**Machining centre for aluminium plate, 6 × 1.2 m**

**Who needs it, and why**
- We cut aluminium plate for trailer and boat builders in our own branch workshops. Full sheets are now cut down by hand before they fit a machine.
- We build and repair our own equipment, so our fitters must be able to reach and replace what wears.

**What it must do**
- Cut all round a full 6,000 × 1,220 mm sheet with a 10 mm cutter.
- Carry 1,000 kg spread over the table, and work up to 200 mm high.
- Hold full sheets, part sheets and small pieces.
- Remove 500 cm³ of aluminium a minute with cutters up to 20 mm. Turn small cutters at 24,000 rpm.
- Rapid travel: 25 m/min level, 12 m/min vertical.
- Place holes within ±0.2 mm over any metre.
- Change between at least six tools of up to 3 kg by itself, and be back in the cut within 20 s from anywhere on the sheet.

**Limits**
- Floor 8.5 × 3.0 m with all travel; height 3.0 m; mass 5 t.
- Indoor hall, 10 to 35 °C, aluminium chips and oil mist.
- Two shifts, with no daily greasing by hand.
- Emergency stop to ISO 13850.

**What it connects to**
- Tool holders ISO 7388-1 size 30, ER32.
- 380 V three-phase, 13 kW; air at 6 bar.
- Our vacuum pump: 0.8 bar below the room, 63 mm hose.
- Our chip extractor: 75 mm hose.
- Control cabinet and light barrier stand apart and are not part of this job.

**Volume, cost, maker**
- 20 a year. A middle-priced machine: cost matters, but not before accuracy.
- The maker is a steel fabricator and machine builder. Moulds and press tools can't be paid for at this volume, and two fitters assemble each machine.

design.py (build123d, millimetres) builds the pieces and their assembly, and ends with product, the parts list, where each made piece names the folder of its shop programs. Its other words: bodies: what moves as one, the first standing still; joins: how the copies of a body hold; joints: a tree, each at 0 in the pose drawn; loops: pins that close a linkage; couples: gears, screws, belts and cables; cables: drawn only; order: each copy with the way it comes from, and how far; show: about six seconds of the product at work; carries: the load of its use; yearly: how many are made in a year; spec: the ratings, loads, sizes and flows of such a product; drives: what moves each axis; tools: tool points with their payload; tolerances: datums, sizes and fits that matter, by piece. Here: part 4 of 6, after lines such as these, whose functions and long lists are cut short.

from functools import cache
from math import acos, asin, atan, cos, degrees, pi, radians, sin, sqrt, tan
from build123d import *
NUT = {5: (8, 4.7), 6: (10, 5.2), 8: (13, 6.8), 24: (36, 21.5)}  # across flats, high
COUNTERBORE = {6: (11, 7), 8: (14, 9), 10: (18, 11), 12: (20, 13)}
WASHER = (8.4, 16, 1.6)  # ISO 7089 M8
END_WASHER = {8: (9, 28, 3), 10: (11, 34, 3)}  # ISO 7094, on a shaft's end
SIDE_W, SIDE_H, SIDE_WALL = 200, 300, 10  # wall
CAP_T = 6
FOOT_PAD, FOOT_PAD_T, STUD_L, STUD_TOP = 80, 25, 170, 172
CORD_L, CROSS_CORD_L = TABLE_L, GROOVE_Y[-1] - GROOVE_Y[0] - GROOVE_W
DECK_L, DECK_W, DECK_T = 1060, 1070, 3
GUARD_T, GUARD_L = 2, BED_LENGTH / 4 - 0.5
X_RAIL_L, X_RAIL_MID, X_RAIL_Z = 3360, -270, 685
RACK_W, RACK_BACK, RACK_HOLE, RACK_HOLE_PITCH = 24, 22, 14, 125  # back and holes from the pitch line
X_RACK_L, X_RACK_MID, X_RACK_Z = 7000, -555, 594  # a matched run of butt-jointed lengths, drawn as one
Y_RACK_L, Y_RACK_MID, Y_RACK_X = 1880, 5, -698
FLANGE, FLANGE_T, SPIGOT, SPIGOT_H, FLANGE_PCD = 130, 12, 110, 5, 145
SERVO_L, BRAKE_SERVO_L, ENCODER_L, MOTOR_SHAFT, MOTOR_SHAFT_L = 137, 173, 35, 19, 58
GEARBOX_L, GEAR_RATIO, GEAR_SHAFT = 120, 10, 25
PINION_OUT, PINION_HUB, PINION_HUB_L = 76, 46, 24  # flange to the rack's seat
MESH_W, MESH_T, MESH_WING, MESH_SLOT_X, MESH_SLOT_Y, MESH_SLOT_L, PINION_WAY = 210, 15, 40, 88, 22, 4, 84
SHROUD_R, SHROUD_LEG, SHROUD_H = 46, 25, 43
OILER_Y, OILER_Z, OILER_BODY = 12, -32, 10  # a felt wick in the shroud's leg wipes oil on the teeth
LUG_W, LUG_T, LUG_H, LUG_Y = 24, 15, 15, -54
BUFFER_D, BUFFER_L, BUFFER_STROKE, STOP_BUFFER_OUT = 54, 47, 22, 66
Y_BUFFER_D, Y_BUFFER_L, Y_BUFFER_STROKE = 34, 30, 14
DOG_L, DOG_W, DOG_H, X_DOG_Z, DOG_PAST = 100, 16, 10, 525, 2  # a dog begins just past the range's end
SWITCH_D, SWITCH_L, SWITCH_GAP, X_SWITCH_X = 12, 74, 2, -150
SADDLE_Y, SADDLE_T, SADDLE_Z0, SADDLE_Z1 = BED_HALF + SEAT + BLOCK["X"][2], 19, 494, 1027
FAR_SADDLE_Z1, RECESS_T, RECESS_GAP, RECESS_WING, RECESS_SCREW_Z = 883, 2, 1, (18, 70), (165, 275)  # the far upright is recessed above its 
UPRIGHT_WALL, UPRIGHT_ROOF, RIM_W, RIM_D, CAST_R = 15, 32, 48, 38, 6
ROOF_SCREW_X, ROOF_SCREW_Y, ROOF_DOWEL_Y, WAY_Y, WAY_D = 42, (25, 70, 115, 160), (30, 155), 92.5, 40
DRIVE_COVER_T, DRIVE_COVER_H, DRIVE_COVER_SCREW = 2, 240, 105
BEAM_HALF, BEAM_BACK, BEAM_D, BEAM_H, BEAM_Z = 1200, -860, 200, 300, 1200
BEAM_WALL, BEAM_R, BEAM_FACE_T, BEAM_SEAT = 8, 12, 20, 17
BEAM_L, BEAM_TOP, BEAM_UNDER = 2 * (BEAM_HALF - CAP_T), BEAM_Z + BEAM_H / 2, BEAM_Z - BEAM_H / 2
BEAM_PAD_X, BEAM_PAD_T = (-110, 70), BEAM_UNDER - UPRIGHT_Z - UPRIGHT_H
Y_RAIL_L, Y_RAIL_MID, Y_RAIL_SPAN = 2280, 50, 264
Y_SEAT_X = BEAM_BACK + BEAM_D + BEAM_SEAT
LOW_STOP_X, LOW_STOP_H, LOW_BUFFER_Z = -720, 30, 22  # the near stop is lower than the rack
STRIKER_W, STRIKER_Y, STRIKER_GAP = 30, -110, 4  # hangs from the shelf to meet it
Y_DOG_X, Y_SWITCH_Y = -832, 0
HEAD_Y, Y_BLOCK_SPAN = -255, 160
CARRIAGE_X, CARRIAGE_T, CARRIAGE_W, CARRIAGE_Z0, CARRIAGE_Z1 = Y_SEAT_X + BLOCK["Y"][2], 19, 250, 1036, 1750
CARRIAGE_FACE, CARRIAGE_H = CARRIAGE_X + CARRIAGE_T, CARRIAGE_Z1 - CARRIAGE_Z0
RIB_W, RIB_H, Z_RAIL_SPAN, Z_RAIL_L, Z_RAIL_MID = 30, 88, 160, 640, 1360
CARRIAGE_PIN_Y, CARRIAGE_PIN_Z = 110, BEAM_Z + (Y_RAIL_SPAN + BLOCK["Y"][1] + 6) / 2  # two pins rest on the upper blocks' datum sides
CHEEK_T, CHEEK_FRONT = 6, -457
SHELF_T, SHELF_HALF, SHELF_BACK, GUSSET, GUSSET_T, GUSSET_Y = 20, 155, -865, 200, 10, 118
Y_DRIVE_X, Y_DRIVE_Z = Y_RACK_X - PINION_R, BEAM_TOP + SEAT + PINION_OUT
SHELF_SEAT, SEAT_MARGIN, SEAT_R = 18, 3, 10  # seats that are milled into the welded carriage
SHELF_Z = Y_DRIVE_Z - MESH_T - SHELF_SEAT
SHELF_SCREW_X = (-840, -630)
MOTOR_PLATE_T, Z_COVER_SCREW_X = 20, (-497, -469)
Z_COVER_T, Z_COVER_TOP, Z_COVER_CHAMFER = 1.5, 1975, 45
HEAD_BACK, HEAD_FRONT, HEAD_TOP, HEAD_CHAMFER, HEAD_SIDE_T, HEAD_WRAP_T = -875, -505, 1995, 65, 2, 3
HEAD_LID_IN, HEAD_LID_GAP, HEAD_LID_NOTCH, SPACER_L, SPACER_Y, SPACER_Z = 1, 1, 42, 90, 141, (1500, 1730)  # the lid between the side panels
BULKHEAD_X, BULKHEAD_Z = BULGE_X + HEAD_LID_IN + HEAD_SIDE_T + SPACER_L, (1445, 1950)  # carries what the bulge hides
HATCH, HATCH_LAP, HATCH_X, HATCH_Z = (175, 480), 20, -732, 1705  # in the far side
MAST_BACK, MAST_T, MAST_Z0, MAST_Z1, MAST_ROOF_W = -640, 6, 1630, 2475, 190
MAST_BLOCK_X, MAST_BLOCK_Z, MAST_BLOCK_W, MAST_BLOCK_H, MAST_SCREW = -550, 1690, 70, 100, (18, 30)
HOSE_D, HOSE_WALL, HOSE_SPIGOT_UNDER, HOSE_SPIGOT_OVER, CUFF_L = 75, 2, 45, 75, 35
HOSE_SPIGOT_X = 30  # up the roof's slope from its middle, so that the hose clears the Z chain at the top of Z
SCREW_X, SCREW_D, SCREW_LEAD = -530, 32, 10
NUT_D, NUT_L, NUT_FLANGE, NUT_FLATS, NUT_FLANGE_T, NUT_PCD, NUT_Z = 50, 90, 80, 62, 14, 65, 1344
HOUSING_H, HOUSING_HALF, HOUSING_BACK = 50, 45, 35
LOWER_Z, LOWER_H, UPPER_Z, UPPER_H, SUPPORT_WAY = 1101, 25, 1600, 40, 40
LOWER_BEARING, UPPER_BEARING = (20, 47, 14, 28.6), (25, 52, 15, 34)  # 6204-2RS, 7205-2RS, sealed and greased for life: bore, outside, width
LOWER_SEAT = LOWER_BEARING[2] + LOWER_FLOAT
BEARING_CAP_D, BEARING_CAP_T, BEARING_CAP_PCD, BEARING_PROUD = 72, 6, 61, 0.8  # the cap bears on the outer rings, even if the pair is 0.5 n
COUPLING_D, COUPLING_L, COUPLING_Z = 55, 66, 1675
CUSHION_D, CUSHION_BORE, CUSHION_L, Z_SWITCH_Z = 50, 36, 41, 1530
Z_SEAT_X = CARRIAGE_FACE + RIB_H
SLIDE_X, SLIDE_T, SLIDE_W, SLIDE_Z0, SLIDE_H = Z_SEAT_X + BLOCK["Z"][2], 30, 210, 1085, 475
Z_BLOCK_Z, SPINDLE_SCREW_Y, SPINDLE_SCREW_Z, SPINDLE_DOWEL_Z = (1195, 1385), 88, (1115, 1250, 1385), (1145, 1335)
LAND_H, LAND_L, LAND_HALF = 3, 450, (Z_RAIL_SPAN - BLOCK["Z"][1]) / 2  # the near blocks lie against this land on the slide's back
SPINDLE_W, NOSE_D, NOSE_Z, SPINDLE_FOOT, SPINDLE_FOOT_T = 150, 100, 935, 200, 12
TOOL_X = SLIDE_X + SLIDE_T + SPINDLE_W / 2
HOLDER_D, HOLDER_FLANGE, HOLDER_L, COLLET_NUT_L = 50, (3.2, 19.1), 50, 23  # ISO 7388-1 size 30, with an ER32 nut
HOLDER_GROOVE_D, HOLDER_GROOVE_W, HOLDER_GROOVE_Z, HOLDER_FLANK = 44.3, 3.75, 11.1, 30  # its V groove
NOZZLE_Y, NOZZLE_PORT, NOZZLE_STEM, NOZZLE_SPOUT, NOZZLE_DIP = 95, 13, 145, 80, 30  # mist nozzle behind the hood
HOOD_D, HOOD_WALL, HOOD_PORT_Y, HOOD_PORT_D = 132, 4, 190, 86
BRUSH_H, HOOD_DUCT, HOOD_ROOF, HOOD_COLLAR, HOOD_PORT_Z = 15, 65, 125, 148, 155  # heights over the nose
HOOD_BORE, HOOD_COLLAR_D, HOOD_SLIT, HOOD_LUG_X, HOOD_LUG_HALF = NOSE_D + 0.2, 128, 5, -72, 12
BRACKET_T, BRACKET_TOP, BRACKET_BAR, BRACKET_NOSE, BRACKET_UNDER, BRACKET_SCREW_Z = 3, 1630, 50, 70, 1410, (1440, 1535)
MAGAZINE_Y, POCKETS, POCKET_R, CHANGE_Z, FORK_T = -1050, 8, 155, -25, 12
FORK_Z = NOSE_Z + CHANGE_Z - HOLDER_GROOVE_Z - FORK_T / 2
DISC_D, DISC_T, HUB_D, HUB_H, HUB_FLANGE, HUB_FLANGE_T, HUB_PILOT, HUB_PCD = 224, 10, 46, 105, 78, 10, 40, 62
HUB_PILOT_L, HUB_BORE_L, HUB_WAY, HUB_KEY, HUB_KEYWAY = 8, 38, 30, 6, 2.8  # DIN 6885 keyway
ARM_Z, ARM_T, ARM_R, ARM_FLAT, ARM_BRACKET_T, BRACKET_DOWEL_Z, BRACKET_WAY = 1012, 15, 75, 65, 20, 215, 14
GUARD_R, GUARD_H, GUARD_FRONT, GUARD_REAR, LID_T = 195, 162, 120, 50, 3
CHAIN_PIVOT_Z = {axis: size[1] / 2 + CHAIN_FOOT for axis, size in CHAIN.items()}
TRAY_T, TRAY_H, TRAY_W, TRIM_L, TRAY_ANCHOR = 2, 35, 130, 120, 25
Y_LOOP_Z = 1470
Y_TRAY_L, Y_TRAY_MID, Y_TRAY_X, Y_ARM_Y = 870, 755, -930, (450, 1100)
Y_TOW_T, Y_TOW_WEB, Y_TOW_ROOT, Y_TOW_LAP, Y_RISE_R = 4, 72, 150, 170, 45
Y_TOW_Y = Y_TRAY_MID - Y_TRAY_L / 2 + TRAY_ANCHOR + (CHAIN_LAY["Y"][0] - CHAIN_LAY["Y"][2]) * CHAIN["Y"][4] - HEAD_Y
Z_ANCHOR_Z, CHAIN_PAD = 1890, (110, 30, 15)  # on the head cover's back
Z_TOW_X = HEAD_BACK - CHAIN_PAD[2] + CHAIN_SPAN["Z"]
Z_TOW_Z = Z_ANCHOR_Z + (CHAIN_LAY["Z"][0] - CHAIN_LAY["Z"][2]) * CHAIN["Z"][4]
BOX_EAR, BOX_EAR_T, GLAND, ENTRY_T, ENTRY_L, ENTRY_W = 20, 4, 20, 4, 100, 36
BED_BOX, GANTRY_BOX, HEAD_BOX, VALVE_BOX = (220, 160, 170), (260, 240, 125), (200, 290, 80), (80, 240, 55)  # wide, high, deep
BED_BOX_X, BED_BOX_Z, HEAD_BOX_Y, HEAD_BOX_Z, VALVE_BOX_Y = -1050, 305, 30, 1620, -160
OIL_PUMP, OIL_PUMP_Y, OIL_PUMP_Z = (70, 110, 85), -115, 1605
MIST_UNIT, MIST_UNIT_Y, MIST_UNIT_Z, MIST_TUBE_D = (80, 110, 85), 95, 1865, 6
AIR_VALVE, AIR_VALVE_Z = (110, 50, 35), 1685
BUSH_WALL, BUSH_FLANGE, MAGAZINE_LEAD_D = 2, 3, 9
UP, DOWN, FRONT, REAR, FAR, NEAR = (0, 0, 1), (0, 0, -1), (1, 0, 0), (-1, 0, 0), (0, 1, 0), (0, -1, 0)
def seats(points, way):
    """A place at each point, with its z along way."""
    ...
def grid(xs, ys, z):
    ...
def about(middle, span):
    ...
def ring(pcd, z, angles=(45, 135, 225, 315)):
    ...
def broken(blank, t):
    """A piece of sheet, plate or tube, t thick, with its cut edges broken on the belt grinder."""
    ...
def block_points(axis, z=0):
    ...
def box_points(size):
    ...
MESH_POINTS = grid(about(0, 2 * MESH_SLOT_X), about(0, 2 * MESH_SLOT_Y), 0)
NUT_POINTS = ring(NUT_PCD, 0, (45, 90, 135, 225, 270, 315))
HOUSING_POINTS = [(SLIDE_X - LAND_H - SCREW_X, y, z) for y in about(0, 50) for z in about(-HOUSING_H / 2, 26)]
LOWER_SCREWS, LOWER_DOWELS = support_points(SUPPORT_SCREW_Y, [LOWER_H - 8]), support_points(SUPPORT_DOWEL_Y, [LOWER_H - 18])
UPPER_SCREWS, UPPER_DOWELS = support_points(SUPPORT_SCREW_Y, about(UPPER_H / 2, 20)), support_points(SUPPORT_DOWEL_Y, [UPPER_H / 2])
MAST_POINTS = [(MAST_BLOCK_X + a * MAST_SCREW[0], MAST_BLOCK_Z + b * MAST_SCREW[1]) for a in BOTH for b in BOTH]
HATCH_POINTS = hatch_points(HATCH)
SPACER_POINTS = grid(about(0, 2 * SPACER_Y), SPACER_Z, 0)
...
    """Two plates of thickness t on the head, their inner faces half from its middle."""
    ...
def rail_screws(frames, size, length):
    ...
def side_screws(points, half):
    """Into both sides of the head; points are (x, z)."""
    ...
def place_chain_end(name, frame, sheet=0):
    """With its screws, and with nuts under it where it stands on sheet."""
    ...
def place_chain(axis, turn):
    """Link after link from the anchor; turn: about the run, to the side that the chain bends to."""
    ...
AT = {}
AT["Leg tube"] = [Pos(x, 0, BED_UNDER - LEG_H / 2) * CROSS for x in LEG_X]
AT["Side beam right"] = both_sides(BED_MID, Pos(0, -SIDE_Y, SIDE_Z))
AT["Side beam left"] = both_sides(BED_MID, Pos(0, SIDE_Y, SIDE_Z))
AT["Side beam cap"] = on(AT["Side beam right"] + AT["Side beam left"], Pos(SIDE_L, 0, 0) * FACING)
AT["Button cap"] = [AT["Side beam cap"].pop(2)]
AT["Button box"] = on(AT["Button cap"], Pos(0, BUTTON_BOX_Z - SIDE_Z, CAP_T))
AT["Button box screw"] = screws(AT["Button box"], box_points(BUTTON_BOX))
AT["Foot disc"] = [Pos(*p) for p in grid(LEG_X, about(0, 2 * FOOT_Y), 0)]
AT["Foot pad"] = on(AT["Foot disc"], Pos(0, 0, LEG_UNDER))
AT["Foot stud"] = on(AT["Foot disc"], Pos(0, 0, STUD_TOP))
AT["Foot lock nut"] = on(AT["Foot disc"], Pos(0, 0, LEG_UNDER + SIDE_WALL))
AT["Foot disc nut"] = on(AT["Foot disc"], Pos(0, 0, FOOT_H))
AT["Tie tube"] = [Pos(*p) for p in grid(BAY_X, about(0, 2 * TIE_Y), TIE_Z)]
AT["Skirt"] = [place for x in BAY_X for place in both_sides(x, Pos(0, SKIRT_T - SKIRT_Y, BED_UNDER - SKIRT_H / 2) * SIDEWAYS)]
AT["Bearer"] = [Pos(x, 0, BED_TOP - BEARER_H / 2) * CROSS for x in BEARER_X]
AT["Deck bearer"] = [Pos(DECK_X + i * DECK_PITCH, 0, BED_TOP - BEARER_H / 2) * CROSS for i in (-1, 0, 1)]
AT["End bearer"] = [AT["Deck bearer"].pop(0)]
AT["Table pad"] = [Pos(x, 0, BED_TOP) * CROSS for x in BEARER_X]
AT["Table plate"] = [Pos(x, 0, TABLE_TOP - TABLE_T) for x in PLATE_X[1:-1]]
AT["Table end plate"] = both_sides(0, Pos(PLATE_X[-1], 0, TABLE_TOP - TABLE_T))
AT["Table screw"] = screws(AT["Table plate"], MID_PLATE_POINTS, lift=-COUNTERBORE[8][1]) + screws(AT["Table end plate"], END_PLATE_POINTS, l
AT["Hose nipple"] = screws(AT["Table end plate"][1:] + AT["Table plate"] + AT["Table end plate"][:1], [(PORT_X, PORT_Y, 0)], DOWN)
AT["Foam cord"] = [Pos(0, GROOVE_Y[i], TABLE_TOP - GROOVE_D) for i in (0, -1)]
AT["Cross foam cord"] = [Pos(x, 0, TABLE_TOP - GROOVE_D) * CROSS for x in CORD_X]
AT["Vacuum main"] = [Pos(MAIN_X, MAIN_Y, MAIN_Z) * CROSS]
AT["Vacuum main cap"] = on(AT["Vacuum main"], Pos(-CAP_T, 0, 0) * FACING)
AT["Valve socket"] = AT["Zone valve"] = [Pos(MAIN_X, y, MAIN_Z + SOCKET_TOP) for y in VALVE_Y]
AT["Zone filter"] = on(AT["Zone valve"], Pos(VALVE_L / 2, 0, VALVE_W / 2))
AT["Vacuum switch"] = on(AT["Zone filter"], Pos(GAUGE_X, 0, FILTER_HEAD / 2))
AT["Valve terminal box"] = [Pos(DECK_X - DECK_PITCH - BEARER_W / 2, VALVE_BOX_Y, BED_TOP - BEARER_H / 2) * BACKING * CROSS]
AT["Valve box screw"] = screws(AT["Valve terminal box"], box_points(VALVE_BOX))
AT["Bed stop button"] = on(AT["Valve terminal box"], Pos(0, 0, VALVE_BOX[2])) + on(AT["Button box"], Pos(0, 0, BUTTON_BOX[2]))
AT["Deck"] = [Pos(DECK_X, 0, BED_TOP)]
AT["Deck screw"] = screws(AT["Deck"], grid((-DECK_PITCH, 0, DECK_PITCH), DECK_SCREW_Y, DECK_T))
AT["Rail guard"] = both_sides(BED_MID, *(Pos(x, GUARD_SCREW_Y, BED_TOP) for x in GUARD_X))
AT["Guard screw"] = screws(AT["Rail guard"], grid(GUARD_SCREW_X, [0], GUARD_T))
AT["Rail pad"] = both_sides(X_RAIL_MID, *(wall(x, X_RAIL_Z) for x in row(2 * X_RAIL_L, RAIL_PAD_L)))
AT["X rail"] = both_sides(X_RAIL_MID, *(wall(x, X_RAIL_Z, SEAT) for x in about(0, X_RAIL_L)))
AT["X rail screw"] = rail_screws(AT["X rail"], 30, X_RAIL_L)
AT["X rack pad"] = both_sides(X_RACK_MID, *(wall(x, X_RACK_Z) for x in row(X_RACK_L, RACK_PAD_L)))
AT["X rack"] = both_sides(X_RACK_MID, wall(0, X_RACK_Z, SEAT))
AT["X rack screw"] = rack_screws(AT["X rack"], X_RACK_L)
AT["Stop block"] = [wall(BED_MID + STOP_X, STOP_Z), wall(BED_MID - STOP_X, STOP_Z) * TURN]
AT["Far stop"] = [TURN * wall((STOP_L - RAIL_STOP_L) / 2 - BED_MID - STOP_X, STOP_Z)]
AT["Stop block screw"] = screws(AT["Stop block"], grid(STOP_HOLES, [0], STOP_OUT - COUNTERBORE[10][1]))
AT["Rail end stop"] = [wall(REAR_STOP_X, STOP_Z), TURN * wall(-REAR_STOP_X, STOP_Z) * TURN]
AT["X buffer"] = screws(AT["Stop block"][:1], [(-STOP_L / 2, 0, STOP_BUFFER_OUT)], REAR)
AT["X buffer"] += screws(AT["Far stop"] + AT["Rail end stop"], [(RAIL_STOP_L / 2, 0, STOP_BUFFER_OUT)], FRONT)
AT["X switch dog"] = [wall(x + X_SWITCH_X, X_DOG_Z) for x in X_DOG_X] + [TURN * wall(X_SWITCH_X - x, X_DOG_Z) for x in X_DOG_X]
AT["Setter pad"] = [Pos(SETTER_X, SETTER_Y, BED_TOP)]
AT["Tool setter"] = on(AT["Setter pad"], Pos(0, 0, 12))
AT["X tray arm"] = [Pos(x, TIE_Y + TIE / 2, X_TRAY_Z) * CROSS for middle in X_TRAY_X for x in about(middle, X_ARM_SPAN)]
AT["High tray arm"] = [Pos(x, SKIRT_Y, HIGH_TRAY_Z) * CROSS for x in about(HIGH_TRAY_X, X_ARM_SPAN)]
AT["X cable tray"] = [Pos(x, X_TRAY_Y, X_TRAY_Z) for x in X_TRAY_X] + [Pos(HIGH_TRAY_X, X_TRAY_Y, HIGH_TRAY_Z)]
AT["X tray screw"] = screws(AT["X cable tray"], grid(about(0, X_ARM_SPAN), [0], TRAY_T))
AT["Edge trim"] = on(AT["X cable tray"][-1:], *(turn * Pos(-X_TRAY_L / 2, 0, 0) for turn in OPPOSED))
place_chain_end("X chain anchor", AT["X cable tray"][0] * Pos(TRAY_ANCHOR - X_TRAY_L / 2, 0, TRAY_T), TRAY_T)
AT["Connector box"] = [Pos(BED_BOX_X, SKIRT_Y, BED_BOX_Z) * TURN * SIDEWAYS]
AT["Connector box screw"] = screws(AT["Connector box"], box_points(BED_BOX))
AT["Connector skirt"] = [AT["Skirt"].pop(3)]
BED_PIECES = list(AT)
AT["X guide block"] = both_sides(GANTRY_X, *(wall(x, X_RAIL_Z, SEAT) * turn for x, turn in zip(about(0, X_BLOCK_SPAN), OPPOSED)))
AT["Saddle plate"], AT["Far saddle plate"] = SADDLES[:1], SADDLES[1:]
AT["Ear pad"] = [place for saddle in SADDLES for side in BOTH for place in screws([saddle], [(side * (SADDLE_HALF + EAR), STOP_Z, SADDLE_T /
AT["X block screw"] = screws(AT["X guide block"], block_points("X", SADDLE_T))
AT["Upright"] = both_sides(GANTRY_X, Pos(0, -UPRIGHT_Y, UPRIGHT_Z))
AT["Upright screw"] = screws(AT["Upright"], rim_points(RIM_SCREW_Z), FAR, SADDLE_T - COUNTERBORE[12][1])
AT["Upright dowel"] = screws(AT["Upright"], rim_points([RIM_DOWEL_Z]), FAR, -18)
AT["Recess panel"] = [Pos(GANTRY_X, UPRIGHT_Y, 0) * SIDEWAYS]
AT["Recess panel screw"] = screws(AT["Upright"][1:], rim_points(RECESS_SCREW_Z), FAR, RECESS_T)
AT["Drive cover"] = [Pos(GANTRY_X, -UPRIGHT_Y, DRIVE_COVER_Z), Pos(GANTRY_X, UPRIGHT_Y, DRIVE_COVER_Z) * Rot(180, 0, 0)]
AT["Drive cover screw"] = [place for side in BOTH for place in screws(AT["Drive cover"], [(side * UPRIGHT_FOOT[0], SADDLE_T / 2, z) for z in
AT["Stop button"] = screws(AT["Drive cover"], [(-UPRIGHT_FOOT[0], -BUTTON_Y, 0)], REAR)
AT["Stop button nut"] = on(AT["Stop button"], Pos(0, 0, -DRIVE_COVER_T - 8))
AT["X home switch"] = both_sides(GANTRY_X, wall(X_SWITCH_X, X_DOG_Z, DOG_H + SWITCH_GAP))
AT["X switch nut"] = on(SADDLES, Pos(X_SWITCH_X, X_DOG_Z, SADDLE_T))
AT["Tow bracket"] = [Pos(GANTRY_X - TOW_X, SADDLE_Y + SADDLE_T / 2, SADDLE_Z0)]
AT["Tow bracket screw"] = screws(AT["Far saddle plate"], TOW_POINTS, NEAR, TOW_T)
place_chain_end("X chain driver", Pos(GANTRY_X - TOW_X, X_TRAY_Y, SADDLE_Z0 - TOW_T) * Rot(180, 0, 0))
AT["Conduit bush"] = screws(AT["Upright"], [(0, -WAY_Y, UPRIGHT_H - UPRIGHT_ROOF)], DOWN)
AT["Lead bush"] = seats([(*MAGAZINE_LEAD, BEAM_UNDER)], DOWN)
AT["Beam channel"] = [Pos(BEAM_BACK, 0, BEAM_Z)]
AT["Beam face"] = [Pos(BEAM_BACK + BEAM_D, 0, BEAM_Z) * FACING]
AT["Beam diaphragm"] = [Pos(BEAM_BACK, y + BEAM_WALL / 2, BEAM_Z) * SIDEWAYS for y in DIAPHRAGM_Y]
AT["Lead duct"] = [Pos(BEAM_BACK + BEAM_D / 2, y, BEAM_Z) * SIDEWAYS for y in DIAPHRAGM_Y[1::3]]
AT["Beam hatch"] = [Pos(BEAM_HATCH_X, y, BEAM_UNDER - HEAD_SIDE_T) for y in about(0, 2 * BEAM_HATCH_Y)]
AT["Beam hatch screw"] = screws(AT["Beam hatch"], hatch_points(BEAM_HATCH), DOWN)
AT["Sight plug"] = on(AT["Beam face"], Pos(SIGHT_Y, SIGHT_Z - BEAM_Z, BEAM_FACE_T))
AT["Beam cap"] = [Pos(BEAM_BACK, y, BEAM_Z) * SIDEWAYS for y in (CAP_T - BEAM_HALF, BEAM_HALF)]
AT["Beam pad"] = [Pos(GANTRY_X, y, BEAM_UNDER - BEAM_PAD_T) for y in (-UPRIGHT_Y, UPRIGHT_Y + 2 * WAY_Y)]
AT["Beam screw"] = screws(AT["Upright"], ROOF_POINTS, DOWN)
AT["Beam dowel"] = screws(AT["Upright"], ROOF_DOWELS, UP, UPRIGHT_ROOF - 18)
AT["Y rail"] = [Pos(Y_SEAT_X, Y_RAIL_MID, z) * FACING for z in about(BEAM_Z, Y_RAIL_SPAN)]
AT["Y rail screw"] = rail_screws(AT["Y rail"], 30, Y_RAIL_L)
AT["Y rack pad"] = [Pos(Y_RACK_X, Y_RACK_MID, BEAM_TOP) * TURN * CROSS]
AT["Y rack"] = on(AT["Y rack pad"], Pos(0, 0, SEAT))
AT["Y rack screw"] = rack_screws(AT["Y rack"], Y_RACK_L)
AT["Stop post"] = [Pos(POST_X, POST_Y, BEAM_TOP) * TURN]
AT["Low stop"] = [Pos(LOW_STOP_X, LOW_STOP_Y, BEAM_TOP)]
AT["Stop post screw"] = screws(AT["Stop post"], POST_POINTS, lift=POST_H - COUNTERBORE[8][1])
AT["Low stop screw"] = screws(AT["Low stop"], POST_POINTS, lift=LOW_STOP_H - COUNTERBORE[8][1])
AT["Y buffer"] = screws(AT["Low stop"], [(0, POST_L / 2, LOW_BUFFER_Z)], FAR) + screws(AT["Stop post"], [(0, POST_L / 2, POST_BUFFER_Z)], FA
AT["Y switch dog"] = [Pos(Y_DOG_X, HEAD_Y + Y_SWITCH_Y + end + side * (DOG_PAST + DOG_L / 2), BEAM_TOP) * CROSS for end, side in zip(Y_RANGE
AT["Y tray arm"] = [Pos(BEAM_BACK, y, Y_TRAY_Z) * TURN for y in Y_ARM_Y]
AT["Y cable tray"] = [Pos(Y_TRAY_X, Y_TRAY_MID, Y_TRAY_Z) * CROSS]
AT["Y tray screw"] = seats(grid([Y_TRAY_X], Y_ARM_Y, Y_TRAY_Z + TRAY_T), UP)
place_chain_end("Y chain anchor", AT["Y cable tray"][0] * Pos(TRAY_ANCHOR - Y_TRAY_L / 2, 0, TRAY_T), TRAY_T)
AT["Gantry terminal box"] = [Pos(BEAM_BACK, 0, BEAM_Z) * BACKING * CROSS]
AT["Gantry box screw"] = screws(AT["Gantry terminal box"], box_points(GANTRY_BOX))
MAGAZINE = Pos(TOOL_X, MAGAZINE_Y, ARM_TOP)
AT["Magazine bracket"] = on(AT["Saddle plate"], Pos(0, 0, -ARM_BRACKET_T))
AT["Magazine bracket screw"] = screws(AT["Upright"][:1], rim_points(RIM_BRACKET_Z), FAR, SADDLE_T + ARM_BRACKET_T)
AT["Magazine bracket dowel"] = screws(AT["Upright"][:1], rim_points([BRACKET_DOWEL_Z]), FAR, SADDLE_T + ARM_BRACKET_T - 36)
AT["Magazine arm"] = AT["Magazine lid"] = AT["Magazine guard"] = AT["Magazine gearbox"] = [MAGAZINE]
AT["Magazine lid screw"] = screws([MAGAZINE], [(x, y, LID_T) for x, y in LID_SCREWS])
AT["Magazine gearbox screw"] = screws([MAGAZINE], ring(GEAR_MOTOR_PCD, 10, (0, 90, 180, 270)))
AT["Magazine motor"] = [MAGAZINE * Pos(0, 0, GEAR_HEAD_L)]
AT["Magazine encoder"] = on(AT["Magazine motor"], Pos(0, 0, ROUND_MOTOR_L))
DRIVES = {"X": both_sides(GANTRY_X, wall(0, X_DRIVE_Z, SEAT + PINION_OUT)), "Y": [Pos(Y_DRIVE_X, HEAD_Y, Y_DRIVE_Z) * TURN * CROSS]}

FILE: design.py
def place_rack_drive(axis, plate):
    frames = DRIVES[axis]
    AT[f"{axis} mesh plate"] = AT[f"{axis} gearbox"] = frames
    AT[f"{axis} mesh washer"] = screws(frames, MESH_POINTS)
    AT[f"{axis} mesh screw"] = screws(frames, MESH_POINTS, lift=WASHER[2])
    AT[f"{axis} pinion shroud"] = on(frames, Pos(0, 0, -MESH_T - plate))
    AT[f"{axis} pinion oiler"] = screws(AT[f"{axis} pinion shroud"], [(SHROUD_R, OILER_Y, OILER_Z)], FRONT)
    AT[f"{axis} oiler nut"] = screws(AT[f"{axis} pinion shroud"], [(SHROUD_R - GUARD_T, OILER_Y, OILER_Z)], REAR)
    AT[f"{axis} gearbox screw"] = screws(frames, ring(FLANGE_PCD, COUNTERBORE[8][1] - MESH_T), DOWN)
    AT[f"{axis} servo"] = on(frames, Pos(0, 0, GEARBOX_L))
    AT[f"{axis} servo screw"] = screws(AT[f"{axis} servo"], ring(FLANGE_PCD, FLANGE_T))
    AT[f"{axis} jack lug"] = on(frames, *(Pos(x, LUG_Y, -MESH_T) for x in about(0, 2 * MESH_SLOT_X)))
    AT[f"{axis} jack screw"] = screws(frames, grid(about(0, 2 * MESH_SLOT_X), [-MESH_WING], LUG_H / 2 - MESH_T), NEAR, 30)
    AT[f"{axis} jack lock nut"] = screws(AT[f"{axis} jack lug"], [(0, -LUG_T / 2, LUG_H / 2)], NEAR)


place_rack_drive("X", SADDLE_T)
GANTRY_PIECES = list(AT)[len(BED_PIECES):]

# Carriage
SCREW = Pos(SCREW_X, HEAD_Y, 0)
AT["Y guide block"] = [Pos(Y_SEAT_X, y, z) * FACING * turn for y, turn in zip(about(HEAD_Y, Y_BLOCK_SPAN), OPPOSED) for z in about(BEAM_Z, Y_RAIL_SPAN)]
AT["Y block washer"] = screws(AT["Y guide block"], block_points("Y", CARRIAGE_T))
AT["Y block screw"] = on(AT["Y block washer"], Pos(0, 0, WASHER[2]))
AT["Carriage plate"] = [Pos(CARRIAGE_X, HEAD_Y, CARRIAGE_Z0) * FACING]
AT["Carriage pin"] = seats(grid([CARRIAGE_X - 12], about(HEAD_Y, 2 * CARRIAGE_PIN_Y), CARRIAGE_PIN_Z), FRONT)
AT["Rail rib"] = [Pos(CARRIAGE_FACE, y, CARRIAGE_Z0) * RISING for y in about(HEAD_Y, Z_RAIL_SPAN)]
AT["Cheek"] = pair(CARRIAGE_FACE, CARRIAGE_W / 2 - CHEEK_T, CARRIAGE_Z0, CHEEK_T)
AT["Shelf"] = [Pos(Y_DRIVE_X, HEAD_Y, SHELF_Z)]
AT["Striker"] = [Pos(LOW_STOP_X, HEAD_Y + STRIKER_Y, SHELF_Z)]
AT["Gusset"] = pair(CARRIAGE_X, GUSSET_Y - GUSSET_T / 2, SHELF_Z + SHELF_T, GUSSET_T)
AT["Z motor plate"] = [SCREW * Pos(0, 0, CARRIAGE_Z1 + MOTOR_PLATE_T)]
AT["Mast block"] = [Pos(MAST_BLOCK_X, y, MAST_BLOCK_Z) * SIDEWAYS for y in about(HEAD_Y, SHELF_HALF + CARRIAGE_W / 2)]
AT["Y tow bracket"] = [Pos(Y_TRAY_X, HEAD_Y + Y_TOW_Y, Y_LOOP_Z - CHAIN_PIVOT_Z["Y"])]
place_chain_end("Y chain driver", AT["Y tow bracket"][0] * CROSS, Y_TOW_T)
place_rack_drive("Y", SHELF_SEAT)
AT["Y home switch"] = [Pos(Y_DOG_X, HEAD_Y + Y_SWITCH_Y, BEAM_TOP + DOG_H + SWITCH_GAP)]
AT["Y switch nut"] = [Pos(Y_DOG_X, HEAD_Y + Y_SWITCH_Y, SHELF_Z + SHELF_SEAT)]
AT["Z home switch"] = seats([(SCREW_X - HOUSING_BACK - SWITCH_GAP, HEAD_Y, Z_SWITCH_Z)], REAR)
AT["Z switch nut"] = seats([(CARRIAGE_X, HEAD_Y, Z_SWITCH_Z)], REAR)
AT["Z rail"] = [Pos(Z_SEAT_X, y, Z_RAIL_MID) * RISING for y in about(HEAD_Y, Z_RAIL_SPAN)]
AT["Z rail screw"] = rail_screws(AT["Z rail"], 25, Z_RAIL_L)
AT["Lower support"] = [SCREW * Pos(0, 0, LOWER_Z)]
AT["Upper support"] = [SCREW * Pos(0, 0, UPPER_Z)]
AT["Support screw"] = screws(AT["Lower support"], LOWER_SCREWS, FRONT) + screws(AT["Upper support"], UPPER_SCREWS, FRONT)
AT["Support dowel"] = screws(AT["Lower support"], LOWER_DOWELS, FRONT, -32) + screws(AT["Upper support"], UPPER_DOWELS, FRONT, -32)
AT["Lower bearing outer ring"] = on(AT["Lower support"], Pos(0, 0, LOWER_SEAT - LOWER_BEARING[2]))
AT["Upper bearing outer ring"] = on(AT["Upper support"], *(Pos(0, 0, UPPER_H - i * UPPER_BEARING[2]) for i in (2, 1)))
AT["Bearing cap"] = on(AT["Upper support"], Pos(0, 0, UPPER_H)) + on(AT["Lower support"], Rot(180, 0, 0))
AT["Bearing cap screw"] = screws(AT["Bearing cap"], ring(BEARING_CAP_PCD, BEARING_CAP_T))
AT["Z buffer"] = [SCREW * Pos(0, 0, z) for z in (LOWER_Z + LOWER_H, UPPER_Z - CUSHION_L)]
AT["Z servo"] = on(AT["Z motor plate"], TURN)
AT["Z servo screw"] = screws(AT["Z servo"], ring(FLANGE_PCD, FLANGE_T))
AT["Z cover"] = [Pos(CHEEK_FRONT, HEAD_Y, CARRIAGE_Z1)]
AT["Z cover screw"] = side_screws([(x, CARRIAGE_Z1 + MOTOR_PLATE_T / 2) for x in Z_COVER_SCREW_X], CARRIAGE_W / 2 + Z_COVER_T)
AT["Air valve"] = [Pos(CARRIAGE_X, HEAD_Y, AIR_VALVE_Z) * BACKING]
AT["Air valve screw"] = screws(AT["Air valve"], box_points(AIR_VALVE))
AT["Head cover side"] = pair(HEAD_BACK, SHELF_HALF, SHELF_Z, HEAD_SIDE_T)
AT["Head cover far side"] = [AT["Head cover side"].pop()]
AT["Head hatch"] = [Pos(HATCH_X, HEAD_Y + SHELF_HALF + HEAD_SIDE_T, HATCH_Z) * TURN * SIDEWAYS]

AT["Hatch screw"] = screws(AT["Head hatch"], HATCH_POINTS, lift=HEAD_SIDE_T)
AT["Hatch nut"] = screws(AT["Head hatch"], HATCH_POINTS, DOWN, HEAD_SIDE_T)
AT["Head cover back"] = [Pos(HEAD_BACK, HEAD_Y, SHELF_Z)]
AT["Head cover screw"] = side_screws([(x, SHELF_Z + SHELF_T / 2) for x in SHELF_SCREW_X], SHELF_HALF + HEAD_SIDE_T)
AT["Head bulkhead"] = [Pos(BULKHEAD_X, HEAD_Y, 0) * FACING]
AT["Head terminal box"] = [Pos(BULKHEAD_X, HEAD_Y + HEAD_BOX_Y, HEAD_BOX_Z) * BACKING]
AT["Oil pump"] = [Pos(BULKHEAD_X, HEAD_Y + OIL_PUMP_Y, OIL_PUMP_Z) * BACKING]
AT["Mist unit"] = on(AT["Head bulkhead"], Pos(MIST_UNIT_Y, MIST_UNIT_Z, HEAD_WRAP_T))
AT["Head box screw"] = screws(AT["Head terminal box"], box_points(HEAD_BOX)) + screws(AT["Oil pump"], box_points(OIL_PUMP))
AT["Mist unit screw"] = screws(AT["Mist unit"], box_points(MIST_UNIT))
AT["Mist unit nut"] = screws(AT["Mist unit screw"], [(0, 0, 0)], DOWN, BOX_EAR_T + HEAD_WRAP_T)
AT["Head lid spacer"] = screws(AT["Head bulkhead"], SPACER_POINTS, DOWN)
AT["Head box nut"] = screws(AT["Head box screw"], [(0, 0, 0)], DOWN, BOX_EAR_T + HEAD_WRAP_T) + screws(AT["Head bulkhead"], SPACER_POINTS, lift=HEAD_WRAP_T)
AT["Head lid"] = [Pos(0, HEAD_Y, 0)]
AT["Head lid screw"] = on(AT["Head lid spacer"], Pos(0, 0, SPACER_L + HEAD_SIDE_T))
AT["Z anchor pad"] = [Pos(HEAD_BACK, HEAD_Y, Z_ANCHOR_Z) * BACKING]
place_chain_end("Z chain anchor", AT["Z anchor pad"][0] * Pos(0, 0, CHAIN_PAD[2]) * CROSS)
AT["Mast leg"] = pair(MAST_BACK, SHELF_HALF + HEAD_SIDE_T, MAST_Z0, MAST_T)
AT["Mast screw"] = side_screws(MAST_POINTS, SHELF_HALF + HEAD_SIDE_T + MAST_T)
AT["Mast roof"] = [Pos((MAST_BACK + HEAD_FRONT) / 2, HEAD_Y, MAST_Z1 + (HEAD_FRONT - MAST_BACK) / 2) * Rot(0, -45, 0)]
AT["Hose spigot"] = on(AT["Mast roof"], Pos(HOSE_SPIGOT_X, 0, 0))
AT["Mast hose clamp"] = on(AT["Hose spigot"], Pos(0, 0, -HOSE_SPIGOT_UNDER) * TURN)
CARRIAGE_PIECES = list(AT)[len(BED_PIECES + GANTRY_PIECES):]

# Slide
NOSE = Pos(TOOL_X, HEAD_Y, NOSE_Z)
AT["Z guide block"] = [Pos(Z_SEAT_X, y, z) * RISING * turn for z, turn in zip(Z_BLOCK_Z, OPPOSED) for y in about(HEAD_Y, Z_RAIL_SPAN)]
AT["Z block screw"] = screws(AT["Z guide block"], block_points("Z", SLIDE_T - COUNTERBORE[6][1]))
AT["Slide plate"] = [Pos(SLIDE_X, HEAD_Y, SLIDE_Z0) * RISING]
AT["Nut housing"] = AT["Ball nut"] = [SCREW * Pos(0, 0, NUT_Z)]
AT["Ball nut screw"] = screws(AT["Ball nut"], NUT_POINTS, lift=NUT_FLANGE_T)
AT["Nut housing screw"] = screws(AT["Nut housing"], HOUSING_POINTS, FRONT, LAND_H + SLIDE_T - COUNTERBORE[8][1])
AT["Spindle motor"] = AT["Dust hood"] = AT["Hood brush"] = [NOSE]
AT["Spindle screw"] = seats([(SLIDE_X + SLIDE_T + SPINDLE_FOOT_T, y, z) for y in about(HEAD_Y, 2 * SPINDLE_SCREW_Y) for z in SPINDLE_SCREW_Z], FRONT)
AT["Spindle dowel"] = screws([NOSE], SPINDLE_DOWELS, FRONT, -SPINDLE_FOOT_T)
AT["Mist nozzle"] = [Pos(SLIDE_X + SLIDE_T / 2, HEAD_Y + NOZZLE_Y, SLIDE_Z0)]
AT["Hood screw"] = screws([NOSE], [(HOOD_LUG_X, -HOOD_LUG_HALF, (HOOD_ROOF + HOOD_COLLAR) / 2 + 1)], NEAR)
AT["Hood nut"] = on(AT["Hood screw"], Pos(0, 0, -2 * HOOD_LUG_HALF - NUT[5][1]))
AT["Hood hose clamp"] = [NOSE * Pos(0, HOOD_PORT_Y, HOOD_PORT_Z)]
AT["Z tow bar"] = [Pos(Z_TOW_X, HEAD_Y, Z_TOW_Z) * FACING]
place_chain_end("Z chain driver", Pos(Z_TOW_X, HEAD_Y, Z_TOW_Z) * BACKING * CROSS, BRACKET_T)
AT["Z tow cheek"] = pair(SLIDE_X, SLIDE_W / 2, BRACKET_TOP, BRACKET_T)
AT["Z tow screw"] = side_screws([(SLIDE_X + SLIDE_T / 2, z) for z in BRACKET_SCREW_Z], SLIDE_W / 2 + BRACKET_T)
SLIDE_PIECES = list(AT)[len(BED_PIECES + GANTRY_PIECES + CARRIAGE_PIECES):]

# Chains
place_chain("Y", 0)
place_chain("Z", 180)

# What turns
for name, frames in DRIVES.items():
    AT[f"{name} gearbox output"] = AT[f"{name} gearbox input"] = frames
    AT[f"{name} pinion"] = on(frames, Pos(0, 0, -PINION_OUT))
    AT[f"{name} pinion set screw"] = screws(AT[f"{name} pinion"], [(0, -GEAR_SHAFT / 2 - 3, RACK_W + PINION_HUB_L / 2)], NEAR, 8)
    AT[f"{name} pinion washer"] = screws(AT[f"{name} pinion"], [(0, 0, 0)], DOWN)
    AT[f"{name} pinion end screw"] = on(AT[f"{name} pinion washer"], Pos(0, 0, END_WASHER[10][2]))
    AT[f"{name} servo rotor"] = AT[f"{name} servo"]
AT["Ball screw"] = AT["Lower support"]
AT["Lower bearing inner ring"], AT["Upper bearing inner ring"] = AT["Lower bearing outer ring"], AT["Upper bearing outer ring"]
AT["Bearing lock nut"] = AT["Bearing cap"][:1]
AT["Coupling"] = [SCREW * Pos(0, 0, COUPLING_Z)]
AT["Z servo rotor"] = AT["Z motor plate"]
AT["Spindle shaft"] = [NOSE]
AT["Magazine output shaft"], AT["Magazine rotor"] = [MAGAZINE], AT["Magazine motor"]
AT["Magazine hub"] = AT["Magazine disc"] = [Pos(TOOL_X, MAGAZINE_Y, FORK_Z)]
AT["Hub washer"] = screws(AT["Magazine hub"], [(0, 0, HUB_H - HUB_BORE_L)], DOWN)
AT["Hub end screw"] = on(AT["Hub washer"], Pos(0, 0, END_WASHER[8][2]))
AT["Disc dowel"] = screws(AT["Magazine disc"], DISC_DOWELS, lift=-DISC_T)
AT["Disc screw"] = screws(AT["Magazine disc"], ring(HUB_PCD, -DISC_T), DOWN)
AT["Tool fork"] = on(AT["Magazine disc"], *FORK_PLACES)
AT["Fork screw"] = screws(AT["Tool fork"], FORK_SCREWS, lift=FORK_T)
AT["Tool holder"] = [NOSE] + on(AT["Tool fork"][1:], Pos(0, 0, FORK_T / 2 + HOLDER_GROOVE_Z))  # the first fork's is in the spindle
AT["Collet nut"] = on(AT["Tool holder"], Pos(0, 0, -HOLDER_L))
AT["End mill"] = AT["Collet nut"][:1]

SCREWS = {
    "ISO4762 M5x10": ["Head box screw", "Mist unit screw"],
    "ISO4762 M5x16": ["Bearing cap screw", "Air valve screw"],
    "ISO4762 M5x25": ["Fork screw"],
    "ISO4762 M5x30": ["Hood screw"],
    "ISO4762 M6x12": ["Connector box screw", "Gantry box screw", "Valve box screw", "Button box screw"],
    "ISO4762 M6x20": ["Disc screw", "Magazine gearbox screw"],
    "ISO4762 M6x25": ["Z rail screw"],
    "ISO4762 M6x30": ["X rack screw", "Y rack screw", "Z block screw"],
    "ISO4762 M8x20": ["Table screw", "Tow bracket screw", "Hub end screw"],
    "ISO4762 M8x25": ["X rail screw", "Y rail screw", "X servo screw", "Y servo screw", "Z servo screw", "Ball nut screw", "Mast screw"],
    "ISO4762 M8x16": ["X gearbox screw", "Y gearbox screw"],
    "ISO4762 M8x30": ["X mesh screw", "Y mesh screw", "Y block screw", "Spindle screw", "Low stop screw"],
    "ISO4762 M8x35": ["Support screw"],
    "ISO4762 M8x40": ["Nut housing screw"],
    "ISO4762 M8x80": ["Stop post screw"],
    "ISO4762 M10x35": ["X block screw"],
    "ISO4762 M10x100": ["Stop block screw"],
    "ISO4762 M12x25": ["Upright screw"],
    "ISO4762 M12x55": ["Magazine bracket screw"],
    "ISO4762 M16x50": ["Beam screw"],
    "ISO7380 M5x10": ["Drive cover screw", "Z cover screw", "Head cover screw", "Hatch screw", "Magazine lid screw", "Recess panel screw", "Beam hatch screw", "Head lid screw"],
    "ISO7380 M6x12": ["Deck screw", "Guard screw", "X tray screw", "Y tray screw", "Z tow screw"],
    "ISO7380 M6x16": ["X chain driver screw", "Z chain anchor screw"],
    "ISO7380 M6x20": ["X chain anchor screw", "Y chain anchor screw", "Y chain driver screw", "Z chain driver screw"],
    "ISO7380 M10x25": ["X pinion end screw", "Y pinion end screw"],
    "ISO4026 M6x8": ["X pinion set screw", "Y pinion set screw"],
    "ISO4026 M8x30": ["X jack screw", "Y jack screw"],
    f"ROD M24x{STUD_L}": ["Foot stud"],
}
SCREW_SIZE = {name: size for size, names in SCREWS.items() for name in names}


def placed(name, piece=None):
    piece = piece or make_screw(SCREW_SIZE[name])
    return [place * piece for place in AT[name]]


if __name__ == "__main__":
    assembly = Compound(children=[
        *placed("Leg tube", broken(make_leg_tube(), SIDE_WALL)),  # Leg tube
        *placed("Side beam right", make_side_beam_right()),  # Side beam right
        *placed("Side beam left", make_side_beam_left()),  # Side beam left
        *placed("Side beam cap", broken(make_side_beam_cap(), CAP_T)),  # Side beam cap
        *placed("Button cap", broken(make_button_cap(), CAP_T)),  # Button cap
        *placed("Button box", make_button_box()),  # Button box
        *placed("Button box screw"),  # Button box screw
        *placed("Foot disc", make_foot_disc()),  # Foot disc
        *placed("Foot pad", make_foot_pad()),  # Foot pad
        *placed("Foot stud"),  # Foot stud
        *placed("Foot lock nut", make_nut(24)),  # Foot lock nut
        *placed("Foot disc nut", make_nut(24)),  # Foot disc nut
        *placed("Tie tube", make_tie_tube()),  # Tie tube
        *placed("Skirt", make_skirt()),  # Skirt
        *placed("Bearer", make_bearer()),  # Bearer
        *placed("Deck bearer", make_deck_bearer()),  # Deck bearer
        *placed("End bearer", make_end_bearer()),  # End bearer
        *placed("Table pad", make_table_pad()),  # Table pad
        *placed("Table plate", make_table_plate()),  # Table plate
        *placed("Table end plate", make_table_end_plate()),  # Table end plate
        *placed("Table screw"),  # Table screw
        *placed("Hose nipple", make_hose_nipple()),  # Hose nipple
        *placed("Foam cord", make_cord(CORD_L)),  # Foam cord
        *placed("Cross foam cord", make_cord(CROSS_CORD_L)),  # Cross foam cord
        *placed("Vacuum main", make_vacuum_main()),  # Vacuum main
        *placed("Vacuum main cap", make_vacuum_main_cap()),  # Vacuum main cap
        *placed("Valve socket", make_valve_socket()),  # Valve socket
        *placed("Zone valve", make_zone_valve()),  # Zone valve
        *placed("Zone filter", make_zone_filter()),  # Zone filter
        *placed("Vacuum switch", make_vacuum_switch()),  # Vacuum switch
        *placed("Valve terminal box", make_valve_box()),  # Valve terminal box
        *placed("Valve box screw"),  # Valve box screw
        *placed("Bed stop button", make_stop_button()),  # Bed stop button
        *placed("Deck", broken(make_deck(), DECK_T)),  # Deck
        *placed("Deck screw"),  # Deck screw
        *placed("Rail guard", broken(make_rail_guard(), GUARD_T)),  # Rail guard
        *placed("Guard screw"),  # Guard screw
        *placed("Rail pad", make_rail_pad()),  # Rail pad
        *placed("X rail", make_rail(30, X_RAIL_L)),  # X rail
        *placed("X rail screw"),  # X rail screw
        *placed("X rack pad", make_x_rack_pad()),  # X rack pad
        *placed("X rack", make_rack(X_RACK_L)),  # X rack
        *placed("X rack screw"),  # X rack screw
        *placed("Stop block", make_stop_block()),  # Stop block
        *placed("Far stop", make_welded_stop()),  # Far stop
        *placed("Stop block screw"),  # Stop block screw
        *placed("Rail end stop", make_welded_stop()),  # Rail end stop
        *placed("X buffer", make_buffer(BUFFER_D, BUFFER_L, 12)),  # X buffer
        *placed("X switch dog", make_switch_dog()),  # X switch dog
        *placed("Setter pad", make_setter_pad()),  # Setter pad
        *placed("Tool setter", make_tool_setter()),  # Tool setter
        *placed("X tray arm", make_x_tray_arm()),  # X tray arm
        *placed("High tray arm", make_high_tray_arm()),  # High tray arm
        *placed("X cable tray", broken(make_x_cable_tray(), TRAY_T)),  # X cable tray
        *placed("X tray screw"),  # X tray screw
        *placed("Edge trim", make_edge_trim()),  # Edge trim
        *placed("X chain anchor", make_chain_end("X", True)),  # X chain anchor
        *placed("X chain anchor screw"),  # X chain anchor screw
        *placed("X chain anchor nut", make_nut(6)),  # X chain anchor nut
        *placed("Connector box", make_box(BED_BOX, BED_GLANDS, BED_ENTRIES)),  # Connector box
        *placed("Connector box screw"),  # Connector box screw
        *placed("Connector skirt", make_connector_skirt()),  # Connector skirt
        *placed("X guide block", make_guide_block("X")),  # X guide block
        *placed("Saddle plate", broken(make_saddle_plate(), SADDLE_T)),  # Saddle plate
        *placed("Far saddle plate", broken(make_far_saddle_plate(), SADDLE_T)),  # Far saddle plate
        *placed("Ear pad", make_ear_pad()),  # Ear pad
        *placed("X block screw"),  # X block screw
        *placed("Upright", make_upright()),  # Upright
        *placed("Upright screw"),  # Upright screw
        *placed("Upright dowel", make_dowel(10, 36)),  # Upright dowel
        *placed("Recess panel", broken(make_recess_panel(), RECESS_T)),  # Recess panel
        *placed("Recess panel screw"),  # Recess panel screw
        *placed("Drive cover", broken(make_drive_cover(), DRIVE_COVER_T)),  # Drive cover
        *placed("Drive cover screw"),  # Drive cover screw
        *placed("Stop button", make_stop_button()),  # Stop button
        *placed("Stop button nut", make_ring(22, 30, 8)),  # Stop button nut
        *placed("X home switch", make_switch()),  # X home switch
        *placed("X switch nut", make_switch_nut()),  # X switch nut
        *placed("Tow bracket", make_tow_bracket()),  # Tow bracket
        *placed("Tow bracket screw"),  # Tow bracket screw
        *placed("X chain driver", make_chain_end("X", False)),  # X chain driver
        *placed("X chain driver screw"),  # X chain driver screw
        *placed("Conduit bush", make_bush(WAY_D - 2 * BUSH_WALL, UPRIGHT_ROOF + BEAM_PAD_T + BEAM_WALL)),  # Conduit bush
        *placed("Lead bush", make_bush(MAGAZINE_LEAD_D, BEAM_WALL)),  # Lead bush

        *placed("Beam channel", broken(make_beam_channel(), BEAM_WALL)),  # Beam channel
        *placed("Beam face", make_beam_face()),  # Beam face
        *placed("Beam diaphragm", make_beam_diaphragm()),  # Beam diaphragm
        *placed("Lead duct", make_lead_duct()),  # Lead duct
        *placed("Beam hatch", broken(make_beam_hatch(), HEAD_SIDE_T)),  # Beam hatch
        *placed("Beam hatch screw"),  # Beam hatch screw
        *placed("Sight plug", make_sight_plug()),  # Sight plug
        *placed("Beam cap", broken(make_beam_cap(), CAP_T)),  # Beam cap
        *placed("Beam pad", make_beam_pad()),  # Beam pad
        *placed("Beam screw"),  # Beam screw
        *placed("Beam dowel", make_dowel(10, 36)),  # Beam dowel
        *placed("Y rail", make_rail(30, Y_RAIL_L)),  # Y rail
        *placed("Y rail screw"),  # Y rail screw
        *placed("Y rack pad", make_y_rack_pad()),  # Y rack pad
        *placed("Y rack", make_rack(Y_RACK_L)),  # Y rack
        *placed("Y rack screw"),  # Y rack screw
        *placed("Stop post", make_stop_post()),  # Stop post
        *placed("Stop post screw"),  # Stop post screw
        *placed("Low stop", make_low_stop()),  # Low stop
        *placed("Low stop screw"),  # Low stop screw
        *placed("Y buffer", make_buffer(Y_BUFFER_D, Y_BUFFER_L, 6)),  # Y buffer
        *placed("Y switch dog", make_switch_dog()),  # Y switch dog
        *placed("Y tray arm", make_y_tray_arm()),  # Y tray arm
        *placed("Y cable tray", broken(make_y_cable_tray(), TRAY_T)),  # Y cable tray
        *placed("Y tray screw"),  # Y tray screw
        *placed("Y chain anchor", make_chain_end("Y", True)),  # Y chain anchor
        *placed("Y chain anchor screw"),  # Y chain anchor screw
        *placed("Y chain anchor nut", make_nut(6)),  # Y chain anchor nut
        *placed("Gantry terminal box", make_box(GANTRY_BOX, GANTRY_GLANDS, GANTRY_ENTRIES)),  # Gantry terminal box
        *placed("Gantry box screw"),  # Gantry box screw
        *placed("Magazine bracket", broken(make_magazine_bracket(), ARM_BRACKET_T)),  # Magazine bracket
        *placed("Magazine bracket screw"),  # Magazine bracket screw
        *placed("Magazine bracket dowel", make_dowel(10, 36)),  # Magazine bracket dowel
        *placed("Magazine arm", broken(make_magazine_arm(), ARM_T)),  # Magazine arm
        *placed("Magazine lid", broken(make_magazine_lid(), LID_T)),  # Magazine lid
        *placed("Magazine guard", broken(make_magazine_guard(), GUARD_T)),  # Magazine guard
        *placed("Magazine gearbox", make_gear_head()),  # Magazine gearbox
        *placed("Magazine lid screw"),  # Magazine lid screw
        *placed("Magazine gearbox screw"),  # Magazine gearbox screw
        *placed("Magazine motor", make_round_motor()),  # Magazine motor
        *placed("Magazine encoder", make_encoder_cap()),  # Magazine encoder
        *placed("X mesh plate", make_mesh_plate()),  # X mesh plate
        *placed("X gearbox", make_gearbox()),  # X gearbox
        *placed("X mesh washer", make_ring(*WASHER)),  # X mesh washer
        *placed("X mesh screw"),  # X mesh screw
        *placed("X pinion shroud", make_pinion_shroud()),  # X pinion shroud
        *placed("X pinion oiler", make_oiler()),  # X pinion oiler
        *placed("X oiler nut", make_clinch_nut()),  # X oiler nut
        *placed("X gearbox screw"),  # X gearbox screw
        *placed("X servo", make_servo(SERVO_L)),  # X servo
        *placed("X servo screw"),  # X servo screw
        *placed("X jack lug", make_jack_lug()),  # X jack lug
        *placed("X jack screw"),  # X jack screw
        *placed("X jack lock nut", make_nut(8)),  # X jack lock nut
        *placed("Y guide block", make_guide_block("Y")),  # Y guide block
        *placed("Y block washer", make_ring(*WASHER)),  # Y block washer
        *placed("Y block screw"),  # Y block screw
        *placed("Carriage plate", make_carriage_plate()),  # Carriage plate
        *placed("Carriage pin", make_dowel(6, 30)),  # Carriage pin
        *placed("Rail rib", make_rail_rib()),  # Rail rib
        *placed("Cheek", broken(make_cheek(), CHEEK_T)),  # Cheek
        *placed("Shelf", make_shelf()),  # Shelf
        *placed("Striker", make_striker()),  # Striker
        *placed("Gusset", make_gusset()),  # Gusset
        *placed("Z motor plate", make_z_motor_plate()),  # Z motor plate
        *placed("Mast block", make_mast_block()),  # Mast block
        *placed("Y tow bracket", broken(make_y_tow_bracket(), Y_TOW_T)),  # Y tow bracket
        *placed("Y chain driver", make_chain_end("Y", False)),  # Y chain driver
        *placed("Y chain driver screw"),  # Y chain driver screw
        *placed("Y chain driver nut", make_nut(6)),  # Y chain driver nut
        *placed("Y mesh plate", make_mesh_plate()),  # Y mesh plate
        *placed("Y gearbox", make_gearbox()),  # Y gearbox
        *placed("Y mesh washer", make_ring(*WASHER)),  # Y mesh washer
        *placed("Y mesh screw"),  # Y mesh screw
        *placed("Y pinion shroud", make_pinion_shroud()),  # Y pinion shroud
        *placed("Y pinion oiler", make_oiler()),  # Y pinion oiler
        *placed("Y oiler nut", make_clinch_nut()),  # Y oiler nut
        *placed("Y gearbox screw"),  # Y gearbox screw
        *placed("Y servo", make_servo(SERVO_L)),  # Y servo
        *placed("Y servo screw"),  # Y servo screw
        *placed("Y jack lug", make_jack_lug()),  # Y jack lug
        *placed("Y jack screw"),  # Y jack screw
        *placed("Y jack lock nut", make_nut(8)),  # Y jack lock nut
        *placed("Y home switch", make_switch()),  # Y home switch
        *placed("Y switch nut", make_switch_nut()),  # Y switch nut
        *placed("Z home switch", make_switch()),  # Z home switch
        *placed("Z switch nut", make_switch_nut()),  # Z switch nut
        *placed("Z rail", make_rail(25, Z_RAIL_L)),  # Z rail
        *placed("Z rail screw"),  # Z rail screw
        *placed("Lower support", make_lower_support()),  # Lower support
        *placed("Upper support", make_upper_support()),  # Upper support
        *placed("Support screw"),  # Support screw
        *placed("Support dowel", make_dowel(6, 30)),  # Support dowel
        *placed("Lower bearing outer ring", make_outer_ring(*LOWER_BEARING)),  # Lower bearing outer ring
        *placed("Upper bearing outer ring", make_outer_ring(*UPPER_BEARING)),  # Upper bearing outer ring
        *placed("Bearing cap", make_bearing_cap()),  # Bearing cap
        *placed("Bearing cap screw"),  # Bearing cap screw
        *placed("Z buffer", make_ring(CUSHION_BORE, CUSHION_D, CUSHION_L)),  # Z buffer
        *placed("Z servo", make_servo(BRAKE_SERVO_L)),  # Z servo
        *placed("Z servo screw"),  # Z servo screw
        *placed("Z cover", broken(make_z_cover(), Z_COVER_T)),  # Z cover
        *placed("Z cover screw"),  # Z cover screw
        *placed("Air valve", make_box(AIR_VALVE)),  # Air valve
        *placed("Air valve screw"),  # Air valve screw
        *placed("Head cover side", broken(make_head_cover_side(), HEAD_SIDE_T)),  # Head cover side
        *placed("Head cover far side", broken(make_head_cover_far_side(), HEAD_SIDE_T)),  # Head cover far side
        *placed("Head hatch", broken(make_head_hatch(), HEAD_SIDE_T)),  # Head hatch
        *placed("Hatch screw"),  # Hatch screw
        *placed("Hatch nut", make_clinch_nut()),  # Hatch nut
        *placed("Head cover back", broken(make_head_cover_back(), HEAD_WRAP_T)),  # Head cover back
        *placed("Head cover screw"),  # Head cover screw
        *placed("Head bulkhead", make_head_bulkhead()),  # Head bulkhead
        *placed("Head terminal box", make_box(HEAD_BOX, HEAD_GLANDS, HEAD_ENTRIES)),  # Head terminal box
        *placed("Oil pump", make_box(OIL_PUMP)),  # Oil pump
        *placed("Mist unit", make_box(MIST_UNIT, MIST_GLANDS)),  # Mist unit
        *placed("Head box screw"),  # Head box screw
        *placed("Head box nut", make_clinch_nut()),  # Head box nut
        *placed("Mist unit screw"),  # Mist unit screw
        *placed("Mist unit nut", make_clinch_nut()),  # Mist unit nut
        *placed("Head lid spacer", make_spacer()),  # Head lid spacer
        *placed("Head lid", broken(make_head_lid(), HEAD_SIDE_T)),  # Head lid
        *placed("Head lid screw"),  # Head lid screw
        *placed("Z anchor pad", make_z_anchor_pad()),  # Z anchor pad
        *placed("Z chain anchor", make_chain_end("Z", True)),  # Z chain anchor
        *placed("Z chain anchor screw"),  # Z chain anchor screw
        *placed("Mast leg", broken(make_mast_leg(), MAST_T)),  # Mast leg
        *placed("Mast screw"),  # Mast screw
        *placed("Mast roof", broken(make_mast_roof(), MAST_T)),  # Mast roof
        *placed("Hose spigot", make_hose_spigot()),  # Hose spigot
        *placed("Mast hose clamp", make_hose_clamp()),  # Mast hose clamp
        *placed("Z guide block", make_guide_block("Z")),  # Z guide block
        *placed("Z block screw"),  # Z block screw
        *placed("Slide plate", make_slide_plate()),  # Slide plate
        *placed("Nut housing", make_nut_housing()),  # Nut housing
        *placed("Ball nut", make_ball_nut()),  # Ball nut
        *placed("Ball nut screw"),  # Ball nut screw
        *placed("Nut housing screw"),  # Nut housing screw
        *placed("Spindle motor", make_spindle()),  # Spindle motor
        *placed("Dust hood", make_dust_hood()),  # Dust hood
        *placed("Hood brush", make_brush()),  # Hood brush
        *placed("Spindle screw"),  # Spindle screw
        *placed("Spindle dowel", make_dowel(8, 24)),  # Spindle dowel
        *placed("Mist nozzle", make_mist_nozzle()),  # Mist nozzle
        *placed("Hood screw"),  # Hood screw
        *placed("Hood nut", make_nut(5)),  # Hood nut
        *placed("Hood hose clamp", make_hose_clamp()),  # Hood hose clamp
        *placed("Z tow bar", make_z_tow_bar()),  # Z tow bar
        *placed("Z tow cheek", make_z_tow_cheek()),  # Z tow cheek
        *placed("Z tow screw"),  # Z tow screw
        *placed("Z chain driver", make_chain_end("Z", False)),  # Z chain driver
        *placed("Z chain driver screw"),  # Z chain driver screw
        *placed("Z chain driver nut", make_nut(6)),  # Z chain driver nut
        *placed("Y chain link", make_chain_link("Y")),  # Y chain link
        *placed("Z chain link", make_chain_link("Z")),  # Z chain link
        *placed("X gearbox output", make_gearbox_output()),  # X gearbox output
        *placed("X gearbox input", make_gearbox_input()),  # X gearbox input
        *placed("X pinion", make_pinion()),  # X pinion
        *placed("X pinion set screw"),  # X pinion set screw
        *placed("X pinion washer", make_ring(*END_WASHER[10])),  # X pinion washer
        *placed("X pinion end screw"),  # X pinion end screw
        *placed("X servo rotor", make_servo_rotor()),  # X servo rotor
        *placed("Y gearbox output", make_gearbox_output()),  # Y gearbox output
        *placed("Y gearbox input", make_gearbox_input()),  # Y gearbox input
        *placed("Y pinion", make_pinion()),  # Y pinion
        *placed("Y pinion set screw"),  # Y pinion set screw
        *placed("Y pinion washer", make_ring(*END_WASHER[10])),  # Y pinion washer
        *placed("Y pinion end screw"),  # Y pinion end screw
        *placed("Y servo rotor", make_servo_rotor()),  # Y servo rotor
        *placed("Ball screw", make_ball_screw()),  # Ball screw
        *placed("Lower bearing inner ring", make_inner_ring(*LOWER_BEARING)),  # Lower bearing inner ring
        *placed("Upper bearing inner ring", make_inner_ring(*UPPER_BEARING)),  # Upper bearing inner ring
        *placed("Bearing lock nut", make_lock_nut()),  # Bearing lock nut
        *placed("Coupling", make_coupling()),  # Coupling
        *placed("Z servo rotor", make_servo_rotor()),  # Z servo rotor
        *placed("Spindle shaft", make_spindle_shaft()),  # Spindle shaft
        *placed("Magazine output shaft", make_gear_head_shaft()),  # Magazine output shaft
        *placed("Magazine rotor", make_round_motor_rotor()),  # Magazine rotor
        *placed("Magazine hub", make_magazine_hub()),  # Magazine hub
        *placed("Magazine disc", make_magazine_disc()),  # Magazine disc
        *placed("Hub washer", make_ring(*END_WASHER[8])),  # Hub washer
        *placed("Hub end screw"),  # Hub end screw
        *placed("Disc dowel", make_dowel(5, 20)),  # Disc dowel
        *placed("Disc screw"),  # Disc screw
        *placed("Tool fork", make_tool_fork()),  # Tool fork
        *placed("Fork screw"),  # Fork screw
        *placed("Tool holder", make_tool_holder()),  # Tool holder
        *placed("Collet nut", make_collet_nut()),  # Collet nut
        *placed("End mill", make_end_mill()),  # End mill
    ])

# ======== Product

PAINT, ZINC, STEEL, BLACK = "#434358 paint", "zinc steel", "steel", "#1c1c1e plastic"
S235, DC01, C45, ALUMINIUM = "mild steel S235", "steel DC01", "steel C45", "aluminium 6061-T6"


def copies(*names):
    return [f"{name}-{i + 1}" for name in names for i in range(len(AT[name]))]


def share(name, i, parts=2):
    """The copies of a piece that belong to the i-th of several like groups."""
    each = len(AT[name]) // parts
    return copies(name)[i * each:(i + 1) * each]
